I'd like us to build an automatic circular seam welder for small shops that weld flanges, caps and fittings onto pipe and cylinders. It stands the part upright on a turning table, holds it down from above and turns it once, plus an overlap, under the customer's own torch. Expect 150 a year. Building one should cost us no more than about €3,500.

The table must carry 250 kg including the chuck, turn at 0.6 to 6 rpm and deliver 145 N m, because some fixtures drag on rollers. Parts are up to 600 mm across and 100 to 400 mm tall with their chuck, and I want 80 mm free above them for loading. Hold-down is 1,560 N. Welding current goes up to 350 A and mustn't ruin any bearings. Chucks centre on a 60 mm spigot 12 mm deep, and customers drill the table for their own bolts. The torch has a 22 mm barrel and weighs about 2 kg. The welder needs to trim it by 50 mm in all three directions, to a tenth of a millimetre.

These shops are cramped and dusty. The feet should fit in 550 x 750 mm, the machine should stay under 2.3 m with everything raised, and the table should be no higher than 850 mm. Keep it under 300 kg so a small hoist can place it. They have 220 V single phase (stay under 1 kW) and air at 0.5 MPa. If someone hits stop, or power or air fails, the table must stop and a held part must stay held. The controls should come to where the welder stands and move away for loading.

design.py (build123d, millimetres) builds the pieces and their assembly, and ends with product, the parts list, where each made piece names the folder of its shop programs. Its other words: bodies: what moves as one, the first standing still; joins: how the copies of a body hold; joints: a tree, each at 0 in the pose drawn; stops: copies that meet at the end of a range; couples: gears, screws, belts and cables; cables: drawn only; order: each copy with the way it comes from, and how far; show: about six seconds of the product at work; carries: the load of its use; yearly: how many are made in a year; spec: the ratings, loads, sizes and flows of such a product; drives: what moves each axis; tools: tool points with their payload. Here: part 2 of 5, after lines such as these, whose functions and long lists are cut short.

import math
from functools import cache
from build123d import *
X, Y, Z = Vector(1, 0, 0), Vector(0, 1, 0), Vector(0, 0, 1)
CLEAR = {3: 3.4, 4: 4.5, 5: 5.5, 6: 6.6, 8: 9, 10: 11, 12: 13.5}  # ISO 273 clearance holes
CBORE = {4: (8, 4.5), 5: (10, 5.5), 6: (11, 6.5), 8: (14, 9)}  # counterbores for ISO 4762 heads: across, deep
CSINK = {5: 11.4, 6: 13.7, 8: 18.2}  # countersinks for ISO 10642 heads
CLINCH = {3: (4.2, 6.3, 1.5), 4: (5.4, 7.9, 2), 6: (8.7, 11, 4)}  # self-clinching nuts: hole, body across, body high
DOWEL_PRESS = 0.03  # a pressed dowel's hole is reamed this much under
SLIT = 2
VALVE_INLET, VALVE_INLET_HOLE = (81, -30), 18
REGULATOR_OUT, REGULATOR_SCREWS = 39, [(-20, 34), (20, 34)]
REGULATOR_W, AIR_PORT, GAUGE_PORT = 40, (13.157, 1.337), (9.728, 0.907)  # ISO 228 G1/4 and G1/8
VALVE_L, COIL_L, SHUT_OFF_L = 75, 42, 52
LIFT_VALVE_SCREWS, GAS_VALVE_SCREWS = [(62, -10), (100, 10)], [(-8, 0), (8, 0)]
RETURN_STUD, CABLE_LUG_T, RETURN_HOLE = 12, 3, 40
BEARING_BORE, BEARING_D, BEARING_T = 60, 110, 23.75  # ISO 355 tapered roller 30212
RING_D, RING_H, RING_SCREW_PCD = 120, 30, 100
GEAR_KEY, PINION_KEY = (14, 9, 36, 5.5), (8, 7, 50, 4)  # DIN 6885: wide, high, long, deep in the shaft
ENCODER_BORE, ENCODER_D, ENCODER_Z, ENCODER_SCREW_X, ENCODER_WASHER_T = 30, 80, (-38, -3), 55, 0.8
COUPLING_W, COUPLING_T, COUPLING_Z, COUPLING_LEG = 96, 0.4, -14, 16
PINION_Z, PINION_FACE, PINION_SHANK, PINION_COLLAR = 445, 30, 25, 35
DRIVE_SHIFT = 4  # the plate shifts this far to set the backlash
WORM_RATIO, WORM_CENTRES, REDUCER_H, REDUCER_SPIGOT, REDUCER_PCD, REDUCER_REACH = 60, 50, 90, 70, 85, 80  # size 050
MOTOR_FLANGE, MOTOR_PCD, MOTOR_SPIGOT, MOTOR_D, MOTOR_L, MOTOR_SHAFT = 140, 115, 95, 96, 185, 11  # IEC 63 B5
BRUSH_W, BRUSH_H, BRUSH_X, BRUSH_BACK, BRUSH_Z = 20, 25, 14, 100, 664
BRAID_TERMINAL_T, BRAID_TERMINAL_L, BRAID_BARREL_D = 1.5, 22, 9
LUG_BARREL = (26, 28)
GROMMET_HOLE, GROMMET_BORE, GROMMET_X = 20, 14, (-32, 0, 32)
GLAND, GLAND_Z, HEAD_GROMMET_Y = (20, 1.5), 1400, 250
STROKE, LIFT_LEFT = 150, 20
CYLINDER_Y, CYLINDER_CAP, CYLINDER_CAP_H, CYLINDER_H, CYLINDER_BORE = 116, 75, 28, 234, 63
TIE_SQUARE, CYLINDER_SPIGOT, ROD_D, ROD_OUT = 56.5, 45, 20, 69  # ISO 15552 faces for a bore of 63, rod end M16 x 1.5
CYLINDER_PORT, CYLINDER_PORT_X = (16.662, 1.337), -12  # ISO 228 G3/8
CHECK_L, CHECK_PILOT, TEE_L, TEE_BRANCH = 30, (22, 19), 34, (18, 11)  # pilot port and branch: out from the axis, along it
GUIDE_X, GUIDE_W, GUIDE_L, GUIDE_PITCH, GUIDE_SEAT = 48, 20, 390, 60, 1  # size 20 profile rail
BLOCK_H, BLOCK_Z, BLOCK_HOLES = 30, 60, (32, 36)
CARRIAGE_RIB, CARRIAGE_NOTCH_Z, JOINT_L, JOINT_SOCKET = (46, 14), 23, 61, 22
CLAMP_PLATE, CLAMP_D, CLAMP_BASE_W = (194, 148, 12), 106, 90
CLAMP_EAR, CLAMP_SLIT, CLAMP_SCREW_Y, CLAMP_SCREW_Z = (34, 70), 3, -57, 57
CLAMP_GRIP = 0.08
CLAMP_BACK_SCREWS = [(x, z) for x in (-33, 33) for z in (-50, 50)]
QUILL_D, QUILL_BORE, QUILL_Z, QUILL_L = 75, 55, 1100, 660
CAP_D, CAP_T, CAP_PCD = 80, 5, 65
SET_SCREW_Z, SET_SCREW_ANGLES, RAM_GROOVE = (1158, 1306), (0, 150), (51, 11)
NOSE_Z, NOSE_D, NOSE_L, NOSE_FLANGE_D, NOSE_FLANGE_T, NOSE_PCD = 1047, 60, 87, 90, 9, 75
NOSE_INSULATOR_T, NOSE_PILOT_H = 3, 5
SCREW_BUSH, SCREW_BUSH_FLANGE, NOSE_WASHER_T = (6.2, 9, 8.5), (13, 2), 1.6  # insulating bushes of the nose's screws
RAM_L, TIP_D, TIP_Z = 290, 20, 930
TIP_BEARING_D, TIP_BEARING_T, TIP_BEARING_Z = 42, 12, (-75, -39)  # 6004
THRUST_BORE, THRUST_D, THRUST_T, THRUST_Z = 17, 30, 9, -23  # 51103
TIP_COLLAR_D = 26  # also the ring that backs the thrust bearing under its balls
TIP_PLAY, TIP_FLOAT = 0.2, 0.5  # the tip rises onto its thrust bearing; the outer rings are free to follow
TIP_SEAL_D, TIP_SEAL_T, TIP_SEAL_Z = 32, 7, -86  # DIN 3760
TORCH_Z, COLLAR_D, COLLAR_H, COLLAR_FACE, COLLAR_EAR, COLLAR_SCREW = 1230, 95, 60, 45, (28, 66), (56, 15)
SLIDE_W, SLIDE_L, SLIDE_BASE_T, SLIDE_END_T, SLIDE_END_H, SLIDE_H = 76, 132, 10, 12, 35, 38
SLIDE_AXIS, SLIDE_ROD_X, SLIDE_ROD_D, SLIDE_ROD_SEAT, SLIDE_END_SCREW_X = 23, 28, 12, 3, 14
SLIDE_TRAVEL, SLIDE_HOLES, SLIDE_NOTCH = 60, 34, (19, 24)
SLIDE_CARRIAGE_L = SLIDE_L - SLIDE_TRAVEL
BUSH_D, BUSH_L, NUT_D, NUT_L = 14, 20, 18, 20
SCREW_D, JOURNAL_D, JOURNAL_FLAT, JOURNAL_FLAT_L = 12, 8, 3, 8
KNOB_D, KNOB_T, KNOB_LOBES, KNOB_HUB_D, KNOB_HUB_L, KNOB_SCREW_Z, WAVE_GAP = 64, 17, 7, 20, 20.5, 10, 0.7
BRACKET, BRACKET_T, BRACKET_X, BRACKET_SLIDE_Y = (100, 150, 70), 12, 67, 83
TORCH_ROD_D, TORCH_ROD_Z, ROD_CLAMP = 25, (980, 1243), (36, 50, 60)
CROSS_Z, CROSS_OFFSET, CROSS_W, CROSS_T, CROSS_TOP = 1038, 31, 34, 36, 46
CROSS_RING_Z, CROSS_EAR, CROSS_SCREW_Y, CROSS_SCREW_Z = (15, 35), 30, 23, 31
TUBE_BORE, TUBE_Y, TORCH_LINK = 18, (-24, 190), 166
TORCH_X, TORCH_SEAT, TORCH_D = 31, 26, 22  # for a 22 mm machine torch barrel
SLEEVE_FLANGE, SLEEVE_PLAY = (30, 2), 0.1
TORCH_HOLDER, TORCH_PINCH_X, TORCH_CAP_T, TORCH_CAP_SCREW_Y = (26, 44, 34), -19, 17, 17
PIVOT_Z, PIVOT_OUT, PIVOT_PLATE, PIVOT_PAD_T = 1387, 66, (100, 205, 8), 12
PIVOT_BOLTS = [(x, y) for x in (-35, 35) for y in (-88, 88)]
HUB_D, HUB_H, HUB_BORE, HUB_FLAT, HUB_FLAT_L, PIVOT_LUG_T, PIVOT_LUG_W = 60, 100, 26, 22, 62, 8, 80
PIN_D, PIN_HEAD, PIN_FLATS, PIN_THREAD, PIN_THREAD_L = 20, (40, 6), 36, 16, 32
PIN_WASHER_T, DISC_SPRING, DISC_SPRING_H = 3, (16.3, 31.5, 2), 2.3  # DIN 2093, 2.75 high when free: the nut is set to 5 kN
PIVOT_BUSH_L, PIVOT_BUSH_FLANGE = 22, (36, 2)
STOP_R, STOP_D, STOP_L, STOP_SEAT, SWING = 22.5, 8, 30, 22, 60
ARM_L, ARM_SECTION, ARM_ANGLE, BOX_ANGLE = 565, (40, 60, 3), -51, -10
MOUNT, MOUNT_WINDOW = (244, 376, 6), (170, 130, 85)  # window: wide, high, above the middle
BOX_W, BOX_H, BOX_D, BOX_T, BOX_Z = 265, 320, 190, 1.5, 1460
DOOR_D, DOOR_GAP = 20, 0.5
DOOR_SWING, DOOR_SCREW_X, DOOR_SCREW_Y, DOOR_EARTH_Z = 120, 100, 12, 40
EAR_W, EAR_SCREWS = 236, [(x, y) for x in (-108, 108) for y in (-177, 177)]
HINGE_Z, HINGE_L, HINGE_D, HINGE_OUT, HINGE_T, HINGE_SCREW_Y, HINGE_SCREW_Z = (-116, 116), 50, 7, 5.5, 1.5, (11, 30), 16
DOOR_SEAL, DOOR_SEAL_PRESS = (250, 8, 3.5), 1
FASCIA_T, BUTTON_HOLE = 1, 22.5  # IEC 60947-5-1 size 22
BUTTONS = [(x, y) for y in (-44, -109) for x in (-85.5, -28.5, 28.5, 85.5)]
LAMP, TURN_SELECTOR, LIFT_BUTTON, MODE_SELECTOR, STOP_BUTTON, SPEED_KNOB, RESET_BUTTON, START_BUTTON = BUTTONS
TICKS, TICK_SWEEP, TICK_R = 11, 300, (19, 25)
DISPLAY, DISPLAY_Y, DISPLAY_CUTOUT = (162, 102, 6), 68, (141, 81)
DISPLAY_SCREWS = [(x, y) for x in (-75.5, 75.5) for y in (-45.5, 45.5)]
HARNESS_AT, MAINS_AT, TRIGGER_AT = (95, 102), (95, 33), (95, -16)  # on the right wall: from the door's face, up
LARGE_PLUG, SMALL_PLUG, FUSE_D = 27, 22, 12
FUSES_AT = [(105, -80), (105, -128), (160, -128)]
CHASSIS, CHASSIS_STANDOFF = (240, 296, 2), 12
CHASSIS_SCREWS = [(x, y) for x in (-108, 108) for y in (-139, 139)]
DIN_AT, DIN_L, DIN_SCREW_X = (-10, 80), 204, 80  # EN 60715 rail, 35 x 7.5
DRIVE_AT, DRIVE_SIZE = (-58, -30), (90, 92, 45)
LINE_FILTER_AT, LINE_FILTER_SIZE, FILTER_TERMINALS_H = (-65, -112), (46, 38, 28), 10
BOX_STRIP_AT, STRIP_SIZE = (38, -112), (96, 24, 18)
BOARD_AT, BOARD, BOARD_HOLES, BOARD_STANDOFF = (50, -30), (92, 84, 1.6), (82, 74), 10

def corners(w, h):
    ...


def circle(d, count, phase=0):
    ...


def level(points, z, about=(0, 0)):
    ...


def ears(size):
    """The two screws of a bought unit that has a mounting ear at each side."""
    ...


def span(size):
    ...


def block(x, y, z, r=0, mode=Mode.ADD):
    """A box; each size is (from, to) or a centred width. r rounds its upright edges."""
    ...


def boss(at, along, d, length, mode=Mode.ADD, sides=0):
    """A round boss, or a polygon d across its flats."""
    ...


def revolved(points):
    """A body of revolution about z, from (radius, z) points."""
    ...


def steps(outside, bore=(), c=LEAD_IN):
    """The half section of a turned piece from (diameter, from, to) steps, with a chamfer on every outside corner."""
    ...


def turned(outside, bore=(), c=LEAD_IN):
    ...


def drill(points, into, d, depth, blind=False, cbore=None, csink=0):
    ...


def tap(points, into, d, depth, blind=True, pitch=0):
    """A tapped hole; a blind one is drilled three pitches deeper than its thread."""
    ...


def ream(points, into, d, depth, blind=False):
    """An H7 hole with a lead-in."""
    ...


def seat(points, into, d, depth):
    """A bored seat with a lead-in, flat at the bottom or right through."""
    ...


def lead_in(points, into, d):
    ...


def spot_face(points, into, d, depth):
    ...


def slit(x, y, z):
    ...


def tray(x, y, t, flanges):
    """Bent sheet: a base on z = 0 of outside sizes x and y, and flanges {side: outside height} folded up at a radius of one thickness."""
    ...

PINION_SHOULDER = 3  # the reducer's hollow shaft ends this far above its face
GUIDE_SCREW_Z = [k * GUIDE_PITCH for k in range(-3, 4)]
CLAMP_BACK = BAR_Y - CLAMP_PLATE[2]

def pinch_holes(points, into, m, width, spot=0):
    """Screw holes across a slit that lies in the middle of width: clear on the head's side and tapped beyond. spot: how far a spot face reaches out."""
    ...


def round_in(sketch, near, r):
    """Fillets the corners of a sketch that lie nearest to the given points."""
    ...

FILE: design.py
@cache
def make_quill_clamp():
    (ear_w, ear_out), h = CLAMP_EAR, CLAMP_PLATE[1]
    with BuildPart() as clamp:
        with BuildSketch() as outline:
            Circle(CLAMP_D / 2)
            Rectangle(CLAMP_BASE_W, CLAMP_D, align=(Align.CENTER, Align.MIN))
            Rectangle(ear_w, ear_out, align=(Align.CENTER, Align.MAX))
            with Locations((0, CLAMP_BACK)):
                Rectangle(CLAMP_D, CLAMP_D, align=(Align.CENTER, Align.MIN), mode=Mode.SUBTRACT)
            round_in(outline, [(s * x, y) for s in (-1, 1) for x, y in ((ear_w / 2, -CLAMP_D / 2), (CLAMP_BASE_W / 2, CLAMP_BACK / 2))], 10.5)
            round_in(outline, [(s * ear_w / 2, -ear_out) for s in (-1, 1)], 4)
        extrude(amount=h / 2, both=True)
        seat([(0, 0, h / 2)], -Z, QUILL_D - CLAMP_GRIP, h)
        slit(CLAMP_SLIT, (-ear_out, 0), h)
        pinch_holes([(ear_w / 2, CLAMP_SCREW_Y, s * CLAMP_SCREW_Z) for s in (-1, 1)], -X, 8, ear_w, spot=10)
        spot_face([(ear_w / 2 + 10, CLAMP_SCREW_Y, 0)], -X, CBORE[8][0], 10)
        tap([(ear_w / 2, CLAMP_SCREW_Y, 0)], -X, 8, (ear_w - CLAMP_SLIT) / 2, blind=False)  # run in against the far ear, the jack screw spreads the clamp
        tap([(x, CLAMP_BACK, z) for x, z in CLAMP_BACK_SCREWS], -Y, 8, 16)
    return clamp.part


# Tailstock


@cache
def make_quill():
    with BuildPart() as quill:
        turned([(QUILL_D, 0, QUILL_L)], [(QUILL_BORE, 0, QUILL_L)], 0)
        tap(level(circle(CAP_PCD, 4), QUILL_L), -Z, 5, 14)
        for angle in SET_SCREW_ANGLES:
            out = X.rotate(Axis.Z, angle)
            tap([out * (QUILL_D / 2) + Z * (z - QUILL_Z) for z in SET_SCREW_Z], -out, 10, 12, blind=False)
    return quill.part


@cache
def make_quill_cap():
    with BuildPart() as cap:
        boss((0, 0, 0), Z, CAP_D, CAP_T)
        drill(level(circle(CAP_PCD, 4), CAP_T), -Z, CLEAR[5], CAP_T)
    return cap.part


TIP_BEARING_TOP = TIP_BEARING_Z[1] + TIP_BEARING_T
NOSE_SPIGOT, THRUST_FLOOR = TIP_BEARING_TOP + TIP_FLOAT, THRUST_Z + THRUST_T + TIP_PLAY
RAM_FACE, RAM_SHOULDER = NOSE_INSULATOR_T, NOSE_INSULATOR_T + NOSE_FLANGE_T
RAM_GROOVES = [(z - NOSE_Z - RAM_GROOVE[1] / 2, z - NOSE_Z + RAM_GROOVE[1] / 2) for z in SET_SCREW_Z]


@cache
def make_ram():
    (a, b), (c, d) = RAM_GROOVES
    shank = QUILL_BORE - 0.3
    with BuildPart() as ram:
        turned([(NOSE_FLANGE_D, RAM_FACE, RAM_SHOULDER), (shank, RAM_SHOULDER, a), (RAM_GROOVE[0], a, b), (shank, b, c), (RAM_GROOVE[0], c, d), (shank, d, RAM_L)],
               [(TIP_BEARING_D, RAM_FACE, RAM_FACE + NOSE_PILOT_H + 0.2)])
        tap(level(circle(NOSE_PCD, 4), RAM_FACE), Z, 6, NOSE_FLANGE_T, blind=False)
    return ram.part


@cache
def make_nose_insulator():
    pilot = TIP_BEARING_D - 0.05
    with BuildPart() as insulator:
        turned([(pilot, NOSE_SPIGOT, 0), (NOSE_FLANGE_D, 0, RAM_FACE), (pilot, RAM_FACE, RAM_FACE + NOSE_PILOT_H)],
               [(THRUST_D + 0.1, NOSE_SPIGOT, THRUST_FLOOR), (TIP_D, THRUST_FLOOR, THRUST_FLOOR + 3)])
        drill(level(circle(NOSE_PCD, 4), 0), Z, CLEAR[6], NOSE_INSULATOR_T)
    return insulator.part


@cache
def make_nose():
    lip = TIP_SEAL_Z + TIP_SEAL_T
    with BuildPart() as nose:
        turned([(NOSE_D, -NOSE_L, -NOSE_FLANGE_T), (NOSE_FLANGE_D, -NOSE_FLANGE_T, 0)], [(TIP_SEAL_D, -NOSE_L, lip), (28, lip, TIP_BEARING_Z[0]), (TIP_BEARING_D, TIP_BEARING_Z[0], 0)])
        drill(level(circle(NOSE_PCD, 4), 0), -Z, SCREW_BUSH[1] + 0.2, NOSE_FLANGE_T)
    return nose.part


@cache
def make_bearing_spacer():
    length = TIP_BEARING_Z[1] - TIP_BEARING_Z[0] - TIP_BEARING_T
    with BuildPart() as spacer:
        turned([(TIP_BEARING_D - 0.2, 0, length)], [(36, 0, length)])
    return spacer.part


TIP_STEPS = [(TIP_D + 0.01, TIP_Z - NOSE_Z, TIP_BEARING_Z[0] + TIP_BEARING_T), (TIP_COLLAR_D, TIP_BEARING_Z[0] + TIP_BEARING_T, TIP_BEARING_Z[1]),
             (TIP_D + 0.01, TIP_BEARING_Z[1], TIP_BEARING_TOP - 0.5), (THRUST_BORE, TIP_BEARING_TOP - 0.5, THRUST_Z + THRUST_T - 1)]


@cache
def make_backing_ring():  # the clamp force comes to it from the tip's collar, through the upper bearing's inner ring
    length = THRUST_Z - TIP_BEARING_TOP
    with BuildPart() as ring:
        turned([(TIP_COLLAR_D, 0, length)], [(THRUST_BORE + 0.05, 0, length)], 0.3)
    return ring.part


@cache
def make_tip():
    end, nose = TIP_Z - NOSE_Z, 4
    with BuildPart() as tip:
        revolved([(TIP_D / 2 - nose, end), (TIP_STEPS[0][0] / 2, end + nose)] + steps(TIP_STEPS)[2:])
    return tip.part


# Torch slides and holder

SLIDE_PATTERN = corners(SLIDE_HOLES, SLIDE_HOLES)
COLLAR_SCREWS = [(COLLAR_EAR[0] / 2, COLLAR_SCREW[0], s * COLLAR_SCREW[1]) for s in (-1, 1)]


@cache
def make_torch_collar():
    ear_w, ear_out = COLLAR_EAR
    with BuildPart() as collar:
        with BuildSketch() as outline:
            Circle(COLLAR_D / 2)
            Rectangle(COLLAR_D, COLLAR_D, align=(Align.CENTER, Align.MAX))
            Rectangle(ear_w, ear_out, align=(Align.CENTER, Align.MIN))
            with Locations((0, -COLLAR_FACE)):
                Rectangle(COLLAR_D, COLLAR_D, align=(Align.CENTER, Align.MAX), mode=Mode.SUBTRACT)
            round_in(outline, [(s * ear_w / 2, COLLAR_FACE) for s in (-1, 1)], 8.5)
            round_in(outline, [(s * COLLAR_D / 2, -COLLAR_FACE) for s in (-1, 1)], 20)
        extrude(amount=COLLAR_H / 2, both=True)
        seat([(0, 0, COLLAR_H / 2)], -Z, QUILL_D + 0.04, COLLAR_H)
        slit(SLIT, (0, ear_out), COLLAR_H)
        pinch_holes(COLLAR_SCREWS, -X, 6, ear_w, spot=6)
        tap([(x, -COLLAR_FACE, z) for x, z in SLIDE_PATTERN], Y, 5, 14, blind=False)
    return collar.part


@cache
def make_slide_base():
    with BuildPart() as base:
        block(SLIDE_W, (0, SLIDE_BASE_T), SLIDE_L)
        drill([(x, SLIDE_BASE_T, z) for x, z in SLIDE_PATTERN], -Y, CLEAR[5], SLIDE_BASE_T, cbore=CBORE[5])
        for s in (-1, 1):
            tap([(x, SLIDE_BASE_T / 2, s * SLIDE_L / 2) for x in (-SLIDE_END_SCREW_X, SLIDE_END_SCREW_X)], -Z * s, 4, 11)
    return base.part


SLIDE_RODS = [(s * SLIDE_ROD_X, SLIDE_AXIS) for s in (-1, 1)]
SLIDE_END_SCREWS = [(s * SLIDE_END_SCREW_X, SLIDE_BASE_T / 2) for s in (-1, 1)]


@cache
def make_slide_end():
    with BuildPart() as end:
        block(SLIDE_W, (0, SLIDE_END_H), (0, SLIDE_END_T), 2)
        seat(level(SLIDE_RODS, 0), Z, SLIDE_ROD_D + 0.03, SLIDE_ROD_SEAT)
        drill(level(SLIDE_RODS, 0), Z, CLEAR[5], SLIDE_END_T)
        ream([(0, SLIDE_AXIS, 0)], Z, JOURNAL_D, SLIDE_END_T)
        drill(level(SLIDE_END_SCREWS, SLIDE_END_T), -Z, CLEAR[4], SLIDE_END_T, cbore=CBORE[4])
    return end.part


@cache
def make_guide_rod():
    half = SLIDE_L / 2 + SLIDE_ROD_SEAT
    with BuildPart() as rod:
        turned([(SLIDE_ROD_D, -half, half)])
        for s in (-1, 1):
            tap([(0, 0, s * half)], -Z * s, 5, 10)
    return rod.part


BUSH_SCREWS = corners(2 * SLIDE_ROD_X, SLIDE_CARRIAGE_L - BUSH_L)


@cache
def make_slide_carriage():
    half, under = SLIDE_CARRIAGE_L / 2, SLIDE_BASE_T + 1
    with BuildPart() as carriage:
        with BuildSketch(Plane.XZ.offset(-under)):
            Rectangle(SLIDE_W, SLIDE_CARRIAGE_L)
            with Locations(*[(s * (SLIDE_NOTCH[0] + SLIDE_W / 2), 0) for s in (-1, 1)]):
                RectangleRounded(SLIDE_W, SLIDE_NOTCH[1], 5.5, mode=Mode.SUBTRACT)
        extrude(amount=under - SLIDE_H)
        ream(level(SLIDE_RODS, half), -Z, BUSH_D, SLIDE_CARRIAGE_L)
        lead_in(level(SLIDE_RODS, -half), Z, BUSH_D)
        drill([(0, SLIDE_AXIS, half)], -Z, SCREW_D + 1, SLIDE_CARRIAGE_L)
        seat([(0, SLIDE_AXIS, half)], -Z, NUT_D, NUT_L)
        tap([(x, SLIDE_H, z) for x, z in SLIDE_PATTERN], -Y, 5, 12)
        tap([(x, SLIDE_H, z) for x, z in BUSH_SCREWS], -Y, 5, SLIDE_H - SLIDE_AXIS - BUSH_D / 2 + 1, blind=False)
    return carriage.part


@cache
def make_slide_nut():
    with BuildPart() as nut:
        turned([(NUT_D + 0.06, 0, NUT_L)])
        tap([(0, 0, NUT_L)], -Z, SCREW_D, NUT_L, blind=False)
    return nut.part


SCREW_HALF = SLIDE_L / 2 - 0.05
KNOB_Z = SLIDE_L / 2 + SLIDE_END_T + WAVE_GAP


@cache
def make_lead_screw():
    journal = JOURNAL_D - 0.04
    with BuildPart() as screw:
        turned([(journal, 1 - SLIDE_L / 2 - SLIDE_END_T, -SCREW_HALF), (SCREW_D, -SCREW_HALF, SCREW_HALF), (journal, SCREW_HALF, KNOB_Z + 18)])
        block((JOURNAL_FLAT, JOURNAL_D), JOURNAL_D, (KNOB_Z + KNOB_SCREW_Z - JOURNAL_FLAT_L / 2, KNOB_Z + KNOB_SCREW_Z + JOURNAL_FLAT_L / 2), mode=Mode.SUBTRACT)
    return screw.part


BRACKET_SCREWS = [(BRACKET_X + x, BRACKET_T, z) for x, z in SLIDE_PATTERN]


@cache
def make_angle_bracket():
    w, h, length = BRACKET
    with BuildPart() as bracket:
        block((0, w), (0, BRACKET_T), length)
        block((0, BRACKET_T), (0, h), length)
        drill(BRACKET_SCREWS, -Y, CLEAR[5], BRACKET_T, csink=CSINK[5])
        tap([(0, y + BRACKET_SLIDE_Y, z) for y, z in SLIDE_PATTERN], X, 5, BRACKET_T, blind=False)
    return bracket.part


ROD_CLAMP_SCREWS = [(-ROD_CLAMP[0] / 2, y, z) for y, z in SLIDE_PATTERN]


@cache
def make_rod_clamp():
    w, d, h = ROD_CLAMP
    with BuildPart() as clamp:
        block(w, d, h, 3)
        seat([(0, 0, h / 2)], -Z, TORCH_ROD_D + 0.04, h)
        slit(SLIT, (0, d / 2), h)
        drill(ROD_CLAMP_SCREWS, X, CLEAR[5], w)
    return clamp.part


@cache
def make_torch_rod():
    with BuildPart() as rod:
        turned([(TORCH_ROD_D, 0, TORCH_ROD_Z[1] - TORCH_ROD_Z[0])], c=1)
    return rod.part


CROSS_X = (CROSS_OFFSET - CROSS_W / 2, CROSS_OFFSET + CROSS_W / 2)
CROSS_RING_SCREW, CROSS_TUBE_SCREW = (-CROSS_T / 2, CROSS_SCREW_Y, sum(CROSS_RING_Z) / 2), (CROSS_X[1], 0, CROSS_SCREW_Z)


@cache
def make_cross_clamp():
    r = CROSS_T / 2
    with BuildPart() as clamp:
        with BuildSketch(Plane.XZ):
            with Locations((CROSS_OFFSET, 0)):
                Circle(CROSS_W / 2)
                Rectangle(CROSS_W, CROSS_TOP, align=(Align.CENTER, Align.MIN))
        extrude(amount=r, both=True)
        with BuildSketch(Plane.XY.offset(CROSS_RING_Z[0])):
            Circle(r)
            Rectangle(CROSS_X[0], CROSS_T, align=(Align.MIN, Align.CENTER))
            Polygon((-r, 0), (CROSS_X[0], 0), (CROSS_X[0], CROSS_EAR), (-r, CROSS_EAR), align=None)
        extrude(amount=CROSS_RING_Z[1] - CROSS_RING_Z[0])
        seat([(0, 0, CROSS_RING_Z[1])], -Z, TORCH_ROD_D + 0.04, CROSS_RING_Z[1] - CROSS_RING_Z[0])
        seat([(CROSS_OFFSET, -r, 0)], Y, TORCH_ROD_D + 0.04, CROSS_T)
        slit(SLIT, (0, CROSS_EAR), CROSS_RING_Z)
        slit((CROSS_OFFSET - SLIT / 2, CROSS_OFFSET + SLIT / 2), CROSS_T, (0, CROSS_TOP))
        drill([CROSS_RING_SCREW], X, CLEAR[5], r)
        tap([(CROSS_X[0], *CROSS_RING_SCREW[1:])], -X, 5, CROSS_X[0], blind=False)
        drill([CROSS_TUBE_SCREW], -X, CLEAR[5], CROSS_W / 2)
        tap([(CROSS_OFFSET, 0, CROSS_SCREW_Z)], -X, 5, 11)
    return clamp.part


@cache
def make_torch_tube():
    with BuildPart() as tube:
        turned([(TORCH_ROD_D, *TUBE_Y)], [(TUBE_BORE, *TUBE_Y)])
    return tube.part


TORCH_SPLIT = 0.5  # each half stands this far back from the sleeve's axis
TORCH_PINCH = (TORCH_PINCH_X, 0, TORCH_HOLDER[2] / 2)


@cache
def make_torch_holder():
    back, w, h = TORCH_HOLDER
    with BuildPart() as holder:
        block((-back, TORCH_X - TORCH_SPLIT), w, h)
        boss((TORCH_X, 0, -h / 2), Z, TORCH_SEAT, h, Mode.SUBTRACT)
        seat([(0, -w / 2, 0)], Y, TORCH_ROD_D + 0.04, w)
        slit((-back, 0), w, SLIT)
        pinch_holes([TORCH_PINCH], -Z, 5, h)
        tap([(TORCH_X - TORCH_SPLIT, s * TORCH_CAP_SCREW_Y, 0) for s in (-1, 1)], -X, 5, 10)
    return holder.part


TORCH_CAP_SCREWS = [(TORCH_SPLIT + TORCH_CAP_T, s * TORCH_CAP_SCREW_Y, 0) for s in (-1, 1)]


@cache
def make_torch_cap():
    _, w, h = TORCH_HOLDER
    with BuildPart() as cap:
        block((TORCH_SPLIT, TORCH_SPLIT + TORCH_CAP_T), w, h)
        boss((0, 0, -h / 2), Z, TORCH_SEAT, h, Mode.SUBTRACT)
        drill(TORCH_CAP_SCREWS, -X, CLEAR[5], TORCH_CAP_T)
    return cap.part


SLEEVE_NECK = TORCH_HOLDER[2] / 2 + SLEEVE_PLAY
SLEEVE_END = SLEEVE_NECK + SLEEVE_FLANGE[1]


@cache
def make_torch_sleeve():  # its flanges keep it in the holder while the torch is out
    with BuildPart() as sleeve:
        turned([(SLEEVE_FLANGE[0], -SLEEVE_END, -SLEEVE_NECK), (TORCH_SEAT, -SLEEVE_NECK, SLEEVE_NECK), (SLEEVE_FLANGE[0], SLEEVE_NECK, SLEEVE_END)], [(TORCH_D, -SLEEVE_END, SLEEVE_END)])
        slit(SLIT, (0, TORCH_SEAT), 2 * SLEEVE_END)
    return sleeve.part


# Swing arm

LUG_GAP = HUB_H + 2 * PIVOT_BUSH_FLANGE[1]  # welded on a spacer 0.15 longer; the nut draws the lugs in, and its disc springs keep the friction
PIN_GRIP = LUG_GAP + 2 * PIVOT_LUG_T


@cache
def make_pivot_plate():
    w, h, t = PIVOT_PLATE
    with BuildPart() as plate:
        block(w, h, (0, t), 4)
        drill(level(PIVOT_BOLTS, t), -Z, CLEAR[10], t)
    return plate.part


@cache
def make_pivot_lug():
    play = 0.25
    reach = SWING - math.degrees(play / STOP_R)
    with BuildPart() as lug:
        with BuildSketch():
            with BuildLine():
                root = (-PIVOT_OUT, PIVOT_LUG_W / 2)
                angle = math.degrees(math.atan2(root[1], root[0]) - math.acos(HUB_D / 2 / math.hypot(*root)))
                nose = CenterArc((0, 0), HUB_D / 2, -angle, 2 * angle)
                Polyline(nose @ 1, root, (root[0], -root[1]), nose @ 0)
            make_face()
            SlotArc(Edge.make_circle(STOP_R, start_angle=180 - reach, end_angle=180 + reach), STOP_D + 2 * play, mode=Mode.SUBTRACT)
        extrude(amount=PIVOT_LUG_T, dir=Z)
        drill([(0, 0, PIVOT_LUG_T)], -Z, PIN_D + 0.25, PIVOT_LUG_T)
    return lug.part


@cache
def make_pivot_hub():
    with BuildPart() as hub:
        turned([(HUB_D, -HUB_H / 2, HUB_H / 2)], [(HUB_BORE, -HUB_H / 2, HUB_H / 2)])
        block((HUB_FLAT, HUB_D), HUB_D, HUB_FLAT_L, mode=Mode.SUBTRACT)
        for s in (-1, 1):
            ream([(-STOP_R, 0, s * HUB_H / 2)], -Z * s, STOP_D - DOWEL_PRESS, STOP_SEAT, blind=True)
    return hub.part


@cache
def make_arm():
    w, h, t = ARM_SECTION
    with BuildPart() as arm:
        block(w, h, (0, ARM_L - 2 * HUB_FLAT), 2 * t)
        block(w - 2 * t, h - 2 * t, (0, ARM_L - 2 * HUB_FLAT), t, Mode.SUBTRACT)
        drill([(0, -h / 2, ARM_L / 2)], Y, 4, t)  # vent for welding
    return arm.part


@cache
def make_pivot_bush():
    d, t = PIVOT_BUSH_FLANGE
    with BuildPart() as bush:
        turned([(HUB_BORE + 0.07, -PIVOT_BUSH_L, 0), (d, 0, t)], [(PIN_D, -PIVOT_BUSH_L, t)])
    return bush.part


@cache
def make_pivot_pin():
    d, t = PIN_HEAD
    with BuildPart() as pin:
        turned([(PIN_THREAD, -PIN_GRIP - PIN_THREAD_L, 2 - PIN_GRIP), (PIN_D - 0.1, 2 - PIN_GRIP, 0), (d, 0, t)], c=1)
        for s in (-1, 1):
            block(tuple(sorted((s * PIN_FLATS / 2, s * d))), d, (0, t), mode=Mode.SUBTRACT)
    return pin.part


@cache
def make_box_mount():
    w, h, t = MOUNT
    with BuildPart() as mount:
        block(w, h, (0, t), 4)
        block(MOUNT_WINDOW[0], (MOUNT_WINDOW[2] - MOUNT_WINDOW[1] / 2, MOUNT_WINDOW[2] + MOUNT_WINDOW[1] / 2), (0, t), 15, Mode.SUBTRACT)
        tap(level(EAR_SCREWS, t), -Z, 6, t, blind=False)
    return mount.part


# Control box

HINGE_SCREWS = [z + s * HINGE_SCREW_Z for z in HINGE_Z for s in (-1, 1)]
BOX_END_Z = BOX_H / 2 - BOX_T - DOOR_GAP  # outer face of the top and the bottom


@cache
def make_box_shell():  # its back is z = 0
    wall = lambda points: [(BOX_W / 2, z, BOX_D - y) for y, z in points]
    with BuildPart() as shell:
        tray(BOX_W, BOX_H, BOX_T, dict.fromkeys(("+x", "-x"), BOX_D - DOOR_D))
        block(EAR_W, MOUNT[1], (0, BOX_T), 3)
        drill(level(EAR_SCREWS, 0), Z, CLEAR[6], BOX_T)
        drill(level(CHASSIS_SCREWS, 0), Z, 7.1, BOX_T)
        drill(wall([HARNESS_AT]), -X, LARGE_PLUG + 0.5, BOX_T)
        drill(wall([MAINS_AT, TRIGGER_AT]), -X, SMALL_PLUG + 0.5, BOX_T)
        drill(wall(FUSES_AT), -X, FUSE_D + 0.5, BOX_T)
        drill([(-BOX_W / 2, z, BOX_D - HINGE_SCREW_Y[1]) for z in HINGE_SCREWS], X, CLINCH[3][0], BOX_T)
    return shell.part


@cache
def make_box_end():
    inside = BOX_W - 2 * BOX_T
    with BuildPart() as end:
        block(inside, (DOOR_D + DOOR_GAP, BOX_D - BOX_T), (0, BOX_T), 2)
        block(inside - 12, (BOX_T + DOOR_SEAL[2] - DOOR_SEAL_PRESS, 2 * DOOR_D), (0, BOX_T), 2)
        drill([(DOOR_SCREW_X, DOOR_SCREW_Y, BOX_T)], -Z, CLINCH[4][0], BOX_T)
    return end.part


def panel_openings(t):
    drill(level(BUTTONS, 0), Z, BUTTON_HOLE, t)
    block(DISPLAY_CUTOUT[0], (DISPLAY_Y - DISPLAY_CUTOUT[1] / 2, DISPLAY_Y + DISPLAY_CUTOUT[1] / 2), (0, t), 2, Mode.SUBTRACT)
    drill(level(DISPLAY_SCREWS, 0, (0, DISPLAY_Y)), Z, CLEAR[3], t)


@cache
def make_door():  # its face is z = 0 and its hinges are on +x
    with BuildPart() as door:
        tray(BOX_W, BOX_H, BOX_T, dict.fromkeys(("+x", "-x", "+y", "-y"), DOOR_D))
        panel_openings(BOX_T)
        for s in (-1, 1):
            drill([(-DOOR_SCREW_X, s * BOX_H / 2, DOOR_SCREW_Y)], -Y * s, 5, BOX_T)
        drill([(BOX_W / 2, z, HINGE_SCREW_Y[0]) for z in HINGE_SCREWS], -X, CLINCH[3][0], BOX_T)
        drill([(BOX_W / 2, DOOR_EARTH_Z, HINGE_SCREW_Y[0])], -X, 4, BOX_T)  # for the earth stud
    return door.part


TICK_ANGLES = [90 - TICK_SWEEP / 2 + k * TICK_SWEEP / (TICKS - 1) for k in range(TICKS)]


@cache
def make_fascia():
    with BuildPart() as fascia:
        block(BOX_W - 2, BOX_H - 2, (0, FASCIA_T), 2)
        panel_openings(FASCIA_T)
        with BuildSketch(Plane.XY.offset(FASCIA_T)):
            with Locations(*[Pos(*SPEED_KNOB) * Rot(0, 0, a) * Pos(sum(TICK_R) / 2, 0) for a in TICK_ANGLES]):
                Rectangle(TICK_R[1] - TICK_R[0], 0.3)
        extrude(amount=-0.3, mode=Mode.SUBTRACT)
    return fascia.part


DIN_SCREWS = [(s * DIN_SCREW_X, 0) for s in (-1, 1)]
CHASSIS_UNITS = [(DRIVE_AT, DRIVE_SIZE), (LINE_FILTER_AT, LINE_FILTER_SIZE), (BOX_STRIP_AT, STRIP_SIZE)]
EARTH_AT = (20, -135)
CHASSIS_NUTS = level(DIN_SCREWS, 0, DIN_AT) + [p for at, size in CHASSIS_UNITS for p in level(ears(size), 0, at)] + [(*EARTH_AT, 0)]


@cache
def make_chassis():
    w, h, t = CHASSIS
    with BuildPart() as chassis:
        block(w, h, (0, t), 4)
        drill(level(CHASSIS_SCREWS, t), -Z, CLEAR[4], t)
        drill(level(corners(*BOARD_HOLES), t, BOARD_AT), -Z, 4.2, t)
        drill(CHASSIS_NUTS, Z, CLINCH[4][0], t)
    return chassis.part


@cache
def make_relay_board():
    w, h, t = BOARD
    with BuildPart() as board:
        block(w, h, (0, t))
        drill(level(corners(*BOARD_HOLES), t), -Z, 3.2, t)
    return board.part


# Bought parts


@cache
def make_screw(kind, d, length):
    """ISO 4762 cap, ISO 7380 button, ISO 10642 countersunk, ISO 4017 hexagon and ISO 4026 set screws."""
    key = {3: 2.5, 4: 3, 5: 4, 6: 5, 8: 6, 10: 8, 12: 10}[d]
    tip = [(0, -length), (d / 2 - 0.4, -length), (d / 2, 0.4 - length)]
    with BuildPart() as screw:
        if kind == "ISO4762":
            r = {3: 5.5, 4: 7, 5: 8.5, 6: 10, 8: 13, 10: 16}[d] / 2
            revolved(tip + [(d / 2, 0), (r, 0), (r, 0.9 * d), (0.9 * r, d), (0, d)])
            boss((0, 0, d), -Z, key, 0.55 * d, Mode.SUBTRACT, 6)
        elif kind == "ISO7380":
            r, h = {3: 5.7, 4: 7.6, 5: 9.5, 6: 10.5}[d] / 2, 0.55 * d
            revolved(tip + [(d / 2, 0), (r, 0), (r, 0.15 * h), (0.9 * r, 0.4 * h), (0.7 * r, 0.75 * h), (0.42 * r, h), (0, h)])
            boss((0, 0, h), -Z, 0.6 * d, 0.6 * h, Mode.SUBTRACT, 6)
        elif kind == "ISO10642":
            revolved(tip + [(d / 2, -0.62 * d), (1.12 * d, 0), (0, 0)])
            boss((0, 0, 0), -Z, 0.6 * d, 0.44 * d, Mode.SUBTRACT, 6)
        elif kind == "ISO4017":
            revolved(tip + [(d / 2, 0), (0, 0)])
            boss((0, 0, 0), Z, {8: 13, 12: 18}[d], {8: 5.3, 12: 7.5}[d], sides=6)
        else:
            revolved(tip + [(d / 2, 0), (0, 0)])
            boss((0, 0, 0), -Z, d / 2, 0.58 * d, Mode.SUBTRACT, 6)
    return screw.part


@cache
def make_nut(d, flats, h, collar=0):
    with BuildPart() as nut:
        boss((0, 0, 0), Z, flats, h, sides=6)
        if collar:
            boss((0, 0, h), Z, flats - 1.5, collar)
        boss((0, 0, 0), Z, d, h + collar, Mode.SUBTRACT)
    return nut.part


@cache
def make_clinch_nut(m):
    shank, d, h = CLINCH[m]
    with BuildPart() as nut:
        turned([(shank, -0.9, 0), (d, 0, h)], [(m, -0.9, h)], 0)
    return nut.part


@cache
def make_ring(bore, d, h, c=0):
    """Washers, bushes, standoffs and plain bearing rings."""
    with BuildPart() as ring:
        turned([(d, 0, h)], [(bore, 0, h)], c)
    return ring.part


@cache
def make_disc_spring():  # as fitted, its inner edge on z = 0
    (bore, d, t), land = DISC_SPRING, 1.2
    with BuildPart() as spring:
        revolved([(bore / 2, 0), (bore / 2 + land, 0), (d / 2, DISC_SPRING_H - t), (d / 2, DISC_SPRING_H), (d / 2 - land, DISC_SPRING_H), (bore / 2, t)])
    return spring.part


@cache
def make_screw_bush():
    (bore, d, length), (flange, t) = SCREW_BUSH, SCREW_BUSH_FLANGE
    with BuildPart() as bush:
        turned([(d, -length, 0), (flange, 0, t)], [(bore, -length, t)], 0.3)
    return bush.part


@cache
def make_grease_nipple():
    with BuildPart() as nipple:
        revolved([(0, -5.5), (3, -5.5), (3, 3), (2.2, 4), (2.2, 6), (3.25, 7.5), (3.25, 8.5), (2, 10), (0, 10)])
        boss((0, 0, 0), Z, 7, 3, sides=6)
    return nipple.part


@cache
def make_door_seal():  # it lies in the fold of the door
    length, w, t = DOOR_SEAL
    with BuildPart() as seal:
        block(length, (-w, 0), (0, t))
        fillet(seal.edges().filter_by(Axis.X).group_by(Axis.Y)[-1].sort_by(Axis.Z)[0], BOX_T)
    return seal.part


@cache
def make_dowel(d, length):
    with BuildPart() as dowel:
        turned([(d, 0, length)], c=d / 10)
    return dowel.part


@cache
def make_pull_dowel():
    with BuildPart() as dowel:
        turned([(STOP_D, 0, STOP_L)], [(4.2, STOP_L - 8, STOP_L)])
    return dowel.part


@cache
def make_key(key):
    with BuildPart() as bar:
        with BuildSketch(Plane.YZ):
            SlotOverall(key[2], key[0], rotation=90)
        extrude(amount=key[1])
    return bar.part


@cache
def make_lip_seal(bore, d, h):
    with BuildPart() as seal:
        r, rim = bore / 2, d / 2
        revolved([(r + 2, 0), (rim - 0.5, 0), (rim, 0.5), (rim, h - 0.5), (rim - 0.5, h), (rim - 1.5, h), (rim - 1.5, 2), (r + 3, 2), (r + 2, h - 1), (r, h - 1), (r, h - 3)])
    return seal.part


@cache
def make_bearing_cup():
    with BuildPart() as cup:
        r = BEARING_D / 2
        revolved([(46, 0), (r - 1.5, 0), (r, 1.5), (r, 19), (51, 19)])
    return cup.part


@cache
def make_bearing_cone():
    with BuildPart() as cone:
        r = BEARING_BORE / 2
        revolved([(r, 1.75), (46.44, 1.75), (50.98, 19), (42, 20), (42, BEARING_T), (r + 1.5, BEARING_T), (r, BEARING_T - 1.5)])
    return cone.part


@cache
def make_locknut(bore, d, h):
    with BuildPart() as nut:
        turned([(d, 0, h)], [(bore, 0, h)])
        with PolarLocations(d / 2, 4):
            Box(6, 7, 2 * h, mode=Mode.SUBTRACT)
    return nut.part


WORM_AT = (WORM_CENTRES, REDUCER_REACH, -REDUCER_H / 2)  # the worm's axis at the motor flange

@cache
def make_reducer_case():
    x, y, z = WORM_AT
    with BuildPart() as case:
        block((-60, 84), 120, (-REDUCER_H, 0), 10)
        for fin in (-75, -63, -27, -15):
            block((-60, 30), 120, (fin - 3, fin + 3), mode=Mode.SUBTRACT)
        boss((0, 0, -REDUCER_H), Z, 108, REDUCER_H)
        boss((0, 0, 0), Z, REDUCER_SPIGOT - 0.04, PINION_SHOULDER)
        boss((x, y, z), -Y, 70, 2 * y - 14)
        boss((x, y, z), -Y, MOTOR_FLANGE, 10)
        boss((x, y, z), -Y, MOTOR_SPIGOT, 4, Mode.SUBTRACT)
        boss((x, y, z), -Y, 20, 14, Mode.SUBTRACT)
        boss((x, y - 13.9, z), -Y, 24, 2 * y - 33.9, Mode.SUBTRACT)
        boss((0, 0, -REDUCER_H), Z, 40, REDUCER_H + PINION_SHOULDER, Mode.SUBTRACT)
        boss((0, 0, z - 12), Z, 84, 24, Mode.SUBTRACT)
        tap(level(circle(REDUCER_PCD, 4, 45), 0), -Z, 8, 12)
        tap([(x + u, y, z + v) for u, v in circle(MOTOR_PCD, 4, 45)], -Y, 8, 10, blind=False)
    return case.part


@cache
def make_reducer_wheel():
    low, middle = -REDUCER_H - 2, -REDUCER_H / 2
    with BuildPart() as wheel:
        turned([(39.96, low, middle - 11.9), (81, middle - 11.9, middle + 11.9), (39.96, middle + 11.9, PINION_SHOULDER)], [(PINION_SHANK, low, PINION_SHOULDER)])
        block((0, PINION_SHANK / 2 + 3.3), PINION_KEY[0] + 0.04, (low, PINION_SHOULDER), mode=Mode.SUBTRACT)
    return wheel.part


@cache
def make_reducer_worm():  # z runs from the motor flange towards the motor
    end = 20.1 - 2 * REDUCER_REACH
    with BuildPart() as worm:
        turned([(23.96, end, end + 14), (18, end + 14, -40), (23.96, -40, -14), (19.9, -14, -5)], [(MOTOR_SHAFT, -26, -5)])
        block((0, 7.3), 4.04, (-26, -5), mode=Mode.SUBTRACT)
    return worm.part


@cache
def make_motor_stator():
    with BuildPart() as motor:
        turned([(MOTOR_SPIGOT - 0.04, -3, 0), (MOTOR_FLANGE, 0, 10), (MOTOR_D, 10, MOTOR_L)], [(15, -3, 20), (62, 20, MOTOR_L - 25), (15, MOTOR_L - 25, MOTOR_L - 8)])
        block((-MOTOR_D / 2 - 22, -MOTOR_D / 2 + 6), 44, (100, 150), 3)
        for s in (-1, 1):
            boss((0, s * (MOTOR_D / 2 - 4), MOTOR_L - 20), Y * s, 20, 10)
        drill(level(circle(MOTOR_PCD, 4, 45), 10), -Z, CLEAR[8], 10)
    return motor.part


@cache
def make_motor_rotor():
    with BuildPart() as rotor:
        turned([(MOTOR_SHAFT - 0.02, -23, -3), (14.96, -3, 20.1), (61, 20.1, MOTOR_L - 25.1), (14.96, MOTOR_L - 25.1, MOTOR_L - 9)])
        block((0, 7), 4, (-21, -7))
    return rotor.part


ENCODER_SET_SCREW, ENCODER_OUT = (0, -21, -43), X.rotate(Axis.Z, 150)


@cache
def make_encoder_body():
    low, high = ENCODER_Z
    with BuildPart() as encoder:
        turned([(ENCODER_D, low, high)], [(42.2, low, high)], 0)
        boss(ENCODER_OUT * 38 - Z * 22, ENCODER_OUT, 12, 14)
    return encoder.part


@cache
def make_encoder_coupling():  # a spring ring, stiff only against turning: the encoder rides on the spindle, whatever the drive plate does
    t, half, top = COUPLING_T, COUPLING_W / 2, ENCODER_Z[1] + COUPLING_T
    with BuildPart() as coupling:
        block(COUPLING_W, COUPLING_W, (COUPLING_Z, COUPLING_Z + t), 36)
        boss((0, 0, COUPLING_Z), Z, ENCODER_D + 3, t, Mode.SUBTRACT)
        for s in (-1, 1):
            out = lambda a, b: tuple(sorted((s * a, s * b)))
            block(out(half - t, half), COUPLING_LEG, (COUPLING_Z, 0))
            block(out(half - t, ENCODER_SCREW_X + 8), COUPLING_LEG, (-t, 0))
            block(COUPLING_LEG, out(half - t, half), (COUPLING_Z, top))
            block(COUPLING_LEG, out(ENCODER_D / 2 - 10, half), (top - t, top))
        with BuildSketch():
            with GridLocations(2 * ENCODER_SCREW_X, 1, 2, 1):
                SlotCenterToCenter(DRIVE_SHIFT, CLEAR[5], rotation=90)
        extrude(amount=-t, mode=Mode.SUBTRACT)
    return coupling.part


@cache
def make_encoder_hub():
    with BuildPart() as hub:
        turned([(42, -48, -4)], [(ENCODER_BORE, -48, -4)])
        tap([ENCODER_SET_SCREW], Y, 4, 7, blind=False)
    return hub.part


@cache
def make_home_switch():
    with BuildPart() as switch:
        turned([(7, -60, -50), (12, -50, 0)])
    return switch.part


@cache
def make_brush():
    with BuildPart() as brush:
        block((BRUSH_X - BRUSH_W / 2, BRUSH_X + BRUSH_W / 2), (RING_D / 4, BRUSH_BACK), BRUSH_H)
        Cylinder(RING_D / 2, BRUSH_H, mode=Mode.SUBTRACT)
        boss((BRUSH_X, BRUSH_BACK, 0), Y, 14.8, 4)  # centres the spring and holds the braid
    return brush.part


@cache
def make_cable_lug(m):
    with BuildPart() as lug:
        block(m + 12, (-m / 2 - 6, LUG_BARREL[0] + 10), (0, CABLE_LUG_T), 6)
        boss((0, LUG_BARREL[0], CABLE_LUG_T), Z, 17, LUG_BARREL[1] - CABLE_LUG_T)
        drill([(0, 0, 0)], Z, CLEAR[m] - 0.5, CABLE_LUG_T)
    return lug.part


@cache
def make_braid_terminal():
    with BuildPart() as terminal:
        block(12, (-6, BRAID_TERMINAL_L - 6), (0, BRAID_TERMINAL_T), 3)
        boss((0, BRAID_TERMINAL_L, BRAID_BARREL_D / 2 + 0.1), -Y, BRAID_BARREL_D, 12)
        drill([(0, 0, 0)], Z, 6.4, BRAID_TERMINAL_T)
    return terminal.part


@cache
def make_grommet(wall, hole=GROMMET_HOLE, way=GROMMET_BORE):
    with BuildPart() as grommet:
        r, bore = hole / 2, way / 2
        revolved([(bore, -wall - 3), (r - 0.5, -wall - 3), (r + 0.8, -wall), (r, -wall), (r, 0), (r + 3, 0), (r + 2, 2), (bore, 2)])
    return grommet.part


@cache
def make_gland():
    with BuildPart() as gland:
        turned([(GLAND[0], -9, 0), (22, 0, 24)], c=1)
        boss((0, 0, 0), Z, 24, 5, sides=6)
        boss((0, 0, 8), Z, 24, 11, sides=6)
        boss((0, 0, -9), Z, 12.2, 33, Mode.SUBTRACT)
    return gland.part


@cache
def make_cable_tie():  # round the arm and the three cables on it
    w, h, t = ARM_SECTION
    half = [(w / 2, -h / 2), (w / 2, h / 2 - 4), (13, h / 2 + 9), (4, h / 2 + 12.4)]
    with BuildPart() as tie:
        with BuildSketch(Plane.YZ):
            with BuildSketch(mode=Mode.PRIVATE) as inside:
                Polygon(*half, *[(-y, z) for y, z in reversed(half)], align=None)
                fillet(inside.vertices(), 2 * t)
            offset(inside.sketch, 1.2)
            add(inside.sketch, mode=Mode.SUBTRACT)
        extrude(amount=2.4, both=True)
    return tie.part


def push_in_fitting(at, along):
    boss(at, along, 14, 6, sides=6)
    boss(at, along, 13, 17)
    boss(Vector(at) + along * 17, -along, 8.2, 8, Mode.SUBTRACT)


def pilot_fitting(out, z):
    """For 4 mm tube, on the +x side of a fitting."""
    boss((0, 0, z), X, 9, out)
    boss((out, 0, z), -X, 4.2, 6, Mode.SUBTRACT)


def elbow(at, along):
    """A fitting that turns towards the panel, 12 out from its port."""
    boss(at, along, 12, 18)
    push_in_fitting(Vector(at) + along * 12, -Z)


@cache
def make_regulator(filtered):
    out = REGULATOR_OUT
    with BuildPart() as regulator:
        block(REGULATOR_W, 38, (out - 20, out + 20), 4)
        block(52, (20, 42), (0, 3))
        block(36, (19, 22), (0, out + 18))
        boss((0, 19, out), Y, 36, 9, sides=8)
        boss((0, 28, out), Y, 29, 42)
        if filtered:
            boss((0, -19, out), -Y, 34, 62)
            boss((0, -81, out), -Y, 12, 14)
        else:
            boss((0, -19, out), -Y, 26, 6, sides=6)
        for s in (-1, 1):
            tap([(s * REGULATOR_W / 2, 0, out)], -X * s, AIR_PORT[0], 9, pitch=AIR_PORT[1])
        tap([(0, 0, out + 20)], -Z, GAUGE_PORT[0], 8, pitch=GAUGE_PORT[1])
        drill(level(REGULATOR_SCREWS, 0), Z, CLEAR[4], 3)
    return regulator.part


@cache
def make_air_fitting(angled):
    with BuildPart() as fitting:
        boss((0, 0, 0), -Z, AIR_PORT[0], 7)
        boss((0, 0, 0), Z, 17, 4, sides=6)
        if angled:
            boss((0, 0, 0), Z, 12, 18)
            push_in_fitting((0, 0, 12), X)
        else:
            push_in_fitting((0, 0, 0), Z)
    return fitting.part


@cache
def make_shut_off_valve():  # sliding its sleeve shuts the supply and vents the machine
    with BuildPart() as valve:
        turned([(AIR_PORT[0], -7, 0), (17, 0, 14), (27, 14, 38), (17, 38, SHUT_OFF_L)])
        boss((0, 0, 0), Z, 19, 8, sides=6)
        boss((0, 0, SHUT_OFF_L), -Z, 19, 8, sides=6)
        tap([(0, 0, SHUT_OFF_L)], -Z, AIR_PORT[0], 9, pitch=AIR_PORT[1])
    return valve.part


@cache
def make_check_valve():
    with BuildPart() as valve:
        turned([(CYLINDER_PORT[0], -8, 0), (20, 0, CHECK_L)])
        boss((0, 0, 0), Z, 22, 8, sides=6)
        pilot_fitting(*CHECK_PILOT)
        boss((0, 0, CHECK_PILOT[1]), Y, 10, 22)  # throttle
        boss((0, 0, CHECK_PILOT[1]), -Y, 7, 15)  # bleed button
        tap([(0, 0, CHECK_L)], -Z, AIR_PORT[0], 9, pitch=AIR_PORT[1])
    return valve.part


@cache
def make_pilot_tee():
    with BuildPart() as tee:
        turned([(AIR_PORT[0], -7, 0), (14, 0, TEE_L - 17)])
        boss((0, 0, 0), Z, 17, 5, sides=6)
        push_in_fitting((0, 0, TEE_L - 17), Z)
        pilot_fitting(*TEE_BRANCH)
    return tee.part


@cache
def make_gauge(switched):
    with BuildPart() as gauge:
        turned([(GAUGE_PORT[0], -7, 0), (14, 0, 8), (44, 8, 31)], [(38, 29, 31)], 1)
        if switched:
            boss((0, -20, 18), -Y, 8, 9)  # its lead leaves here
    return gauge.part


@cache
def make_lift_valve():
    with BuildPart() as valve:
        block((COIL_L, COIL_L + VALVE_L), 36, (0, 22), 2)
        for x in (70, 92):
            push_in_fitting((x, 18, 11), Y)
        elbow((VALVE_INLET[0], -18, 11), -Y)
        for x in (62, 100):
            boss((x, -18, 11), -Y, 12, 12, sides=6)
        tap(level(LIFT_VALVE_SCREWS, 0), Z, 4, 8)
    return valve.part


@cache
def make_valve_coil():  # about its middle
    with BuildPart() as coil:
        block(COIL_L, 36, (0, 22), 3)
        block(26, (18, 44), (0, 22), 4)
        boss((0, 44, 11), Y, 14, 10)
    return coil.part


@cache
def make_gas_valve():
    with BuildPart() as valve:
        block(30, 22, (0, 26), 2)
        boss((0, 11, 14), Y, 26, 30)
        boss((0, 41, 14), Y, 12, 6, sides=6)
        push_in_fitting((15, 0, 13), X)
        push_in_fitting((0, -11, 13), -Y)
        tap(level(GAS_VALVE_SCREWS, 0), Z, 4, 8)
    return valve.part


def guide_profile(play):
    """The section of a size 20 rail, standing on y = 0 and rising to -y."""
    half = [(GUIDE_W / 2, 0), (GUIDE_W / 2, -5), (7.5, -7.5), (7.5, -10.5), (GUIDE_W / 2, -13), (GUIDE_W / 2, -17.5 - play)]
    return [(x + play, y) for x, y in half] + [(-x - play, y) for x, y in reversed(half)]


@cache
def make_guide_rail():
    with BuildPart() as guide:
        with BuildSketch():
            Polygon(*guide_profile(0), align=None)
        extrude(amount=GUIDE_L / 2, both=True)
        tap([(0, 0, z) for z in GUIDE_SCREW_Z], -Y, 6, 10)
    return guide.part


@cache
def make_guide_block():
    with BuildPart() as runner:
        block(44, (-BLOCK_H, -4.6), 51)
        block(42, (1 - BLOCK_H, -4.6), 77.5)
        with BuildSketch():
            Polygon(*guide_profile(0.03), align=None)
        extrude(amount=40, both=True, mode=Mode.SUBTRACT)
        tap([(x, -BLOCK_H, z) for x, z in corners(*BLOCK_HOLES)], Y, 5, 6.5)
    return runner.part


TIE_RODS = corners(TIE_SQUARE, TIE_SQUARE)
BARREL_L = CYLINDER_H - 2 * CYLINDER_CAP_H
TIE_END = 10  # the tie rods' threaded ends
BARREL_D = CYLINDER_BORE + 6
CYLINDER_PORT_AT = (CYLINDER_PORT_X, CYLINDER_CAP / 2, CYLINDER_CAP_H / 2)


def cylinder_cap():
    block(CYLINDER_CAP, CYLINDER_CAP, (0, CYLINDER_CAP_H), 3)
    tap([CYLINDER_PORT_AT], -Y, CYLINDER_PORT[0], 10, pitch=CYLINDER_PORT[1])


@cache
def make_cylinder_head():
    with BuildPart() as head:
        cylinder_cap()
        boss((0, 0, 0), -Z, CYLINDER_SPIGOT - 0.1, 14)
        boss((0, 0, CYLINDER_CAP_H), -Z, ROD_D + 0.05, CYLINDER_CAP_H + 14, Mode.SUBTRACT)
        tap(level(TIE_RODS, 0), Z, 8, CYLINDER_CAP_H, blind=False)
    return head.part


@cache
def make_cylinder_cap():
    with BuildPart() as cap:
        cylinder_cap()
        for p in level(TIE_RODS, CYLINDER_CAP_H):
            boss(p, Z, 14, 2)
            boss(Vector(p) + Z * 2, -Z, 8, 8, Mode.SUBTRACT, 6)
        tap(level(TIE_RODS, 0), Z, 8, TIE_END + 4)
    return cap.part


@cache
def make_cylinder_rod():  # from the end of its thread
    piston = ROD_OUT + CYLINDER_CAP_H + STROKE
    with BuildPart() as rod:
        turned([(16, 0, 32), (ROD_D, 32, piston), (CYLINDER_BORE - 0.06, piston, piston + BARREL_L - STROKE)])
    return rod.part


@cache
def make_reed_switch():
    with BuildPart() as reed:
        block((10, 21), (-44, -32), 28)
        block((20, 36), (-36, -21), 12, 3)
        Cylinder(BARREL_D / 2, 28, mode=Mode.SUBTRACT)
        boss((*TIE_RODS[2], -14), Z, 8, 28, Mode.SUBTRACT)
        with Locations(Rot(0, 0, -45)):
            Box(TIE_SQUARE * math.sqrt(2), 8, 28, mode=Mode.SUBTRACT)
    return reed.part


@cache
def make_floating_joint():
    with BuildPart() as joint:
        turned([(16, -20, 0), (36, 0, 30), (22, 30, 34)])
        boss((0, 0, 34), Z, 24, JOINT_L - 34, sides=6)
        boss((0, 0, JOINT_L), -Z, 16, JOINT_SOCKET + 3, Mode.SUBTRACT)
    return joint.part


@cache
def make_knob_hub():
    with BuildPart() as hub:
        turned([(KNOB_HUB_D, 0, KNOB_HUB_L + 8)], [(JOURNAL_D, 0, KNOB_HUB_L)])
        tap([(KNOB_HUB_D / 2, 0, KNOB_SCREW_Z)], -X, 4, 7, blind=False)
    return hub.part


@cache
def make_knob_grip():
    with BuildPart() as grip:
        with BuildSketch(Plane.XY.offset(KNOB_HUB_L)) as star:
            Circle(KNOB_D / 2)
            with PolarLocations(KNOB_D / 2 + 7, KNOB_LOBES):
                Circle(11, mode=Mode.SUBTRACT)
            fillet(star.vertices(), 4)
        extrude(amount=KNOB_T)
        fillet(grip.edges().group_by(Axis.Z)[-1] + grip.edges().group_by(Axis.Z)[0], 3)
        boss((0, 0, KNOB_HUB_L), Z, KNOB_HUB_D, 8, Mode.SUBTRACT)
        boss((0, 0, KNOB_HUB_L + KNOB_T), -Z, 18, 1, Mode.SUBTRACT)
    return grip.part


def hinge_leaf(screw_y, knuckles):
    """A leaf about the hinge's pin, with a knuckle over each (from, to)."""
    y = screw_y - DOOR_D
    across = lambda far: tuple(sorted(math.copysign(v, y) for v in (0.5, far)))
    block((HINGE_OUT - HINGE_T, HINGE_OUT), across(abs(y) + 6), HINGE_L)
    for low, high in knuckles:
        boss((0, 0, low), Z, HINGE_D, high - low)
        block((0, HINGE_OUT), across(HINGE_D / 2), (low, high))
    drill([(HINGE_OUT, y, s * HINGE_SCREW_Z) for s in (-1, 1)], -X, CLEAR[3], HINGE_T)


@cache
def make_door_leaf():
    with BuildPart() as leaf:
        hinge_leaf(HINGE_SCREW_Y[0], [span(HINGE_L / 2 - 0.1)])
        boss((0, 0, -HINGE_L / 2), Z, 4.06, HINGE_L, Mode.SUBTRACT)
    return leaf.part


@cache
def make_box_leaf():
    quarter = HINGE_L / 4
    with BuildPart() as leaf:
        hinge_leaf(HINGE_SCREW_Y[1], [(-2 * quarter, -quarter), (quarter, 2 * quarter)])
        boss((0, 0, -HINGE_L / 2), Z, 4, HINGE_L)
        for s in (-1, 1):
            boss((0, 0, s * HINGE_L / 2), Z * s, HINGE_D, 5)
            with Locations(Rot(0, 0, -DOOR_SWING) * Pos(0, -1, s * (HINGE_L / 2 + 3))):  # the open door's edge meets this finger
                Box(HINGE_OUT, 6, 4, align=(Align.MIN, Align.MAX, Align.CENTER))
    return leaf.part


DOOR_STACK = FASCIA_T + BOX_T
WINDOW, LCD, LCD_Y, KEY_PITCH, KEY_Y = (138, 58, 17), (96, 34), 10, 19.5, -32


@cache
def make_display_case():
    w, h, t = DISPLAY
    with BuildPart() as case:
        block(w, h, (0, t), 4)
        chamfer(case.edges().group_by(Axis.Z)[-1], 1)
        block(w - 8, h - 8, (t - 1, t), 3, Mode.SUBTRACT)
        block(DISPLAY_CUTOUT[0] - 1, DISPLAY_CUTOUT[1] - 1, (-32, 0), 3)
        block(32, (-20, -8), (-38, -32), 2)
        for p in level(DISPLAY_SCREWS, 0):
            boss(p, Z, 3, 4.5, Mode.SUBTRACT)
    return case.part


def display_window(mode):
    block(WINDOW[0], (WINDOW[2] - WINDOW[1] / 2, WINDOW[2] + WINDOW[1] / 2), (0, 0.8), 2, mode)


def display_lcd(mode):
    block(LCD[0], (LCD_Y - LCD[1] / 2, LCD_Y + LCD[1] / 2), (0, 0.8), 1, mode)


@cache
def make_display_keypad():
    with BuildPart() as keypad:
        block(DISPLAY[0] - 8, DISPLAY[1] - 8, (0, 0.8), 3)
        display_window(Mode.SUBTRACT)
        for k in range(-3, 4):
            boss((k * KEY_PITCH, KEY_Y, 0.8), Z, 14, 1)
    return keypad.part


@cache
def make_display_window():
    with BuildPart() as window:
        display_window(Mode.ADD)
        display_lcd(Mode.SUBTRACT)
    return window.part


@cache
def make_display_lcd():
    with BuildPart() as lcd:
        display_lcd(Mode.ADD)
    return lcd.part


@cache
def make_button_head():
    with BuildPart() as head:
        turned([(22, -16, 0), (29, 0, 10)], [(23, 5, 10)], 1)
    return head.part


@cache
def make_button_cap():
    with BuildPart() as cap:
        turned([(23, 5, 14)], c=0)
        fillet(cap.edges().group_by(Axis.Z)[-1], 2)
    return cap.part


@cache
def make_selector_knob():
    with BuildPart() as knob:
        turned([(23, 5, 13)])
        block(7, 26, (12, 24), 3)
    return knob.part


@cache
def make_mushroom():
    with BuildPart() as cap:
        turned([(23, 5, 17), (40, 17, 30)], c=0)
        fillet(cap.edges().group_by(Axis.Z)[-1], 5)
    return cap.part


@cache
def make_speed_pot():
    with BuildPart() as pot:
        turned([(22, -16, 0), (32, 0, 4), (21, 4, 20)], c=1)
        with PolarLocations(11.3, 12):
            with Locations((0, 0, 13)):
                Cylinder(1.5, 16, mode=Mode.SUBTRACT)
    return pot.part


@cache
def make_contact_block():  # with the ring nut that draws the head against the door
    with BuildPart() as contacts:
        boss((0, 0, 0), -Z, 30, 15)
        block(30, 38, (-44, -15), 2)
        boss((0, 0, 0), -Z, 22, 15, Mode.SUBTRACT)
        for p in level(corners(16, 24), -44):
            boss(p, -Z, 6, 2)
    return contacts.part


@cache
def make_socket(d):
    with BuildPart() as socket:
        turned([(d - 6, -18, -10), (d, -10, 0), (d + 6, 0, 3), (d, 3, 16)], [(d - 5, 6, 16)])
        block(3, (d / 2 - 3.5, d / 2 - 2), (6, 15))
    return socket.part


@cache
def make_plug(d):
    with BuildPart() as plug:
        turned([(d + 7, 7, 26), (d, 26, 40), (d - 6, 40, 44)], [(d, 7, 17)], 1)
        with PolarLocations(d / 2 + 4.2, 12):
            with Locations((0, 0, 16)):
                Cylinder(1.5, 20, mode=Mode.SUBTRACT)
        block(10, d + 2, (43, 50), 2)
        boss((0, 0, 50), -Z, d - 14, 12, Mode.SUBTRACT)
    return plug.part


@cache
def make_fuse_holder():
    with BuildPart() as holder:
        turned([(9, -28, -12), (FUSE_D, -12, 0), (15, 0, 3), (11, 3, 14)])
    return holder.part


@cache
def make_din_rail():
    with BuildPart() as din:
        with BuildSketch(Plane.YZ):
            half = [(13.5, 0), (13.5, 6.5), (17.5, 6.5), (17.5, 7.5), (12.5, 7.5), (12.5, 1)]
            Polygon(*half, *[(-y, z) for y, z in reversed(half)], align=None)
        extrude(amount=DIN_L / 2, both=True)
        drill(level(DIN_SCREWS, 1), -Z, CLEAR[4], 1)
    return din.part
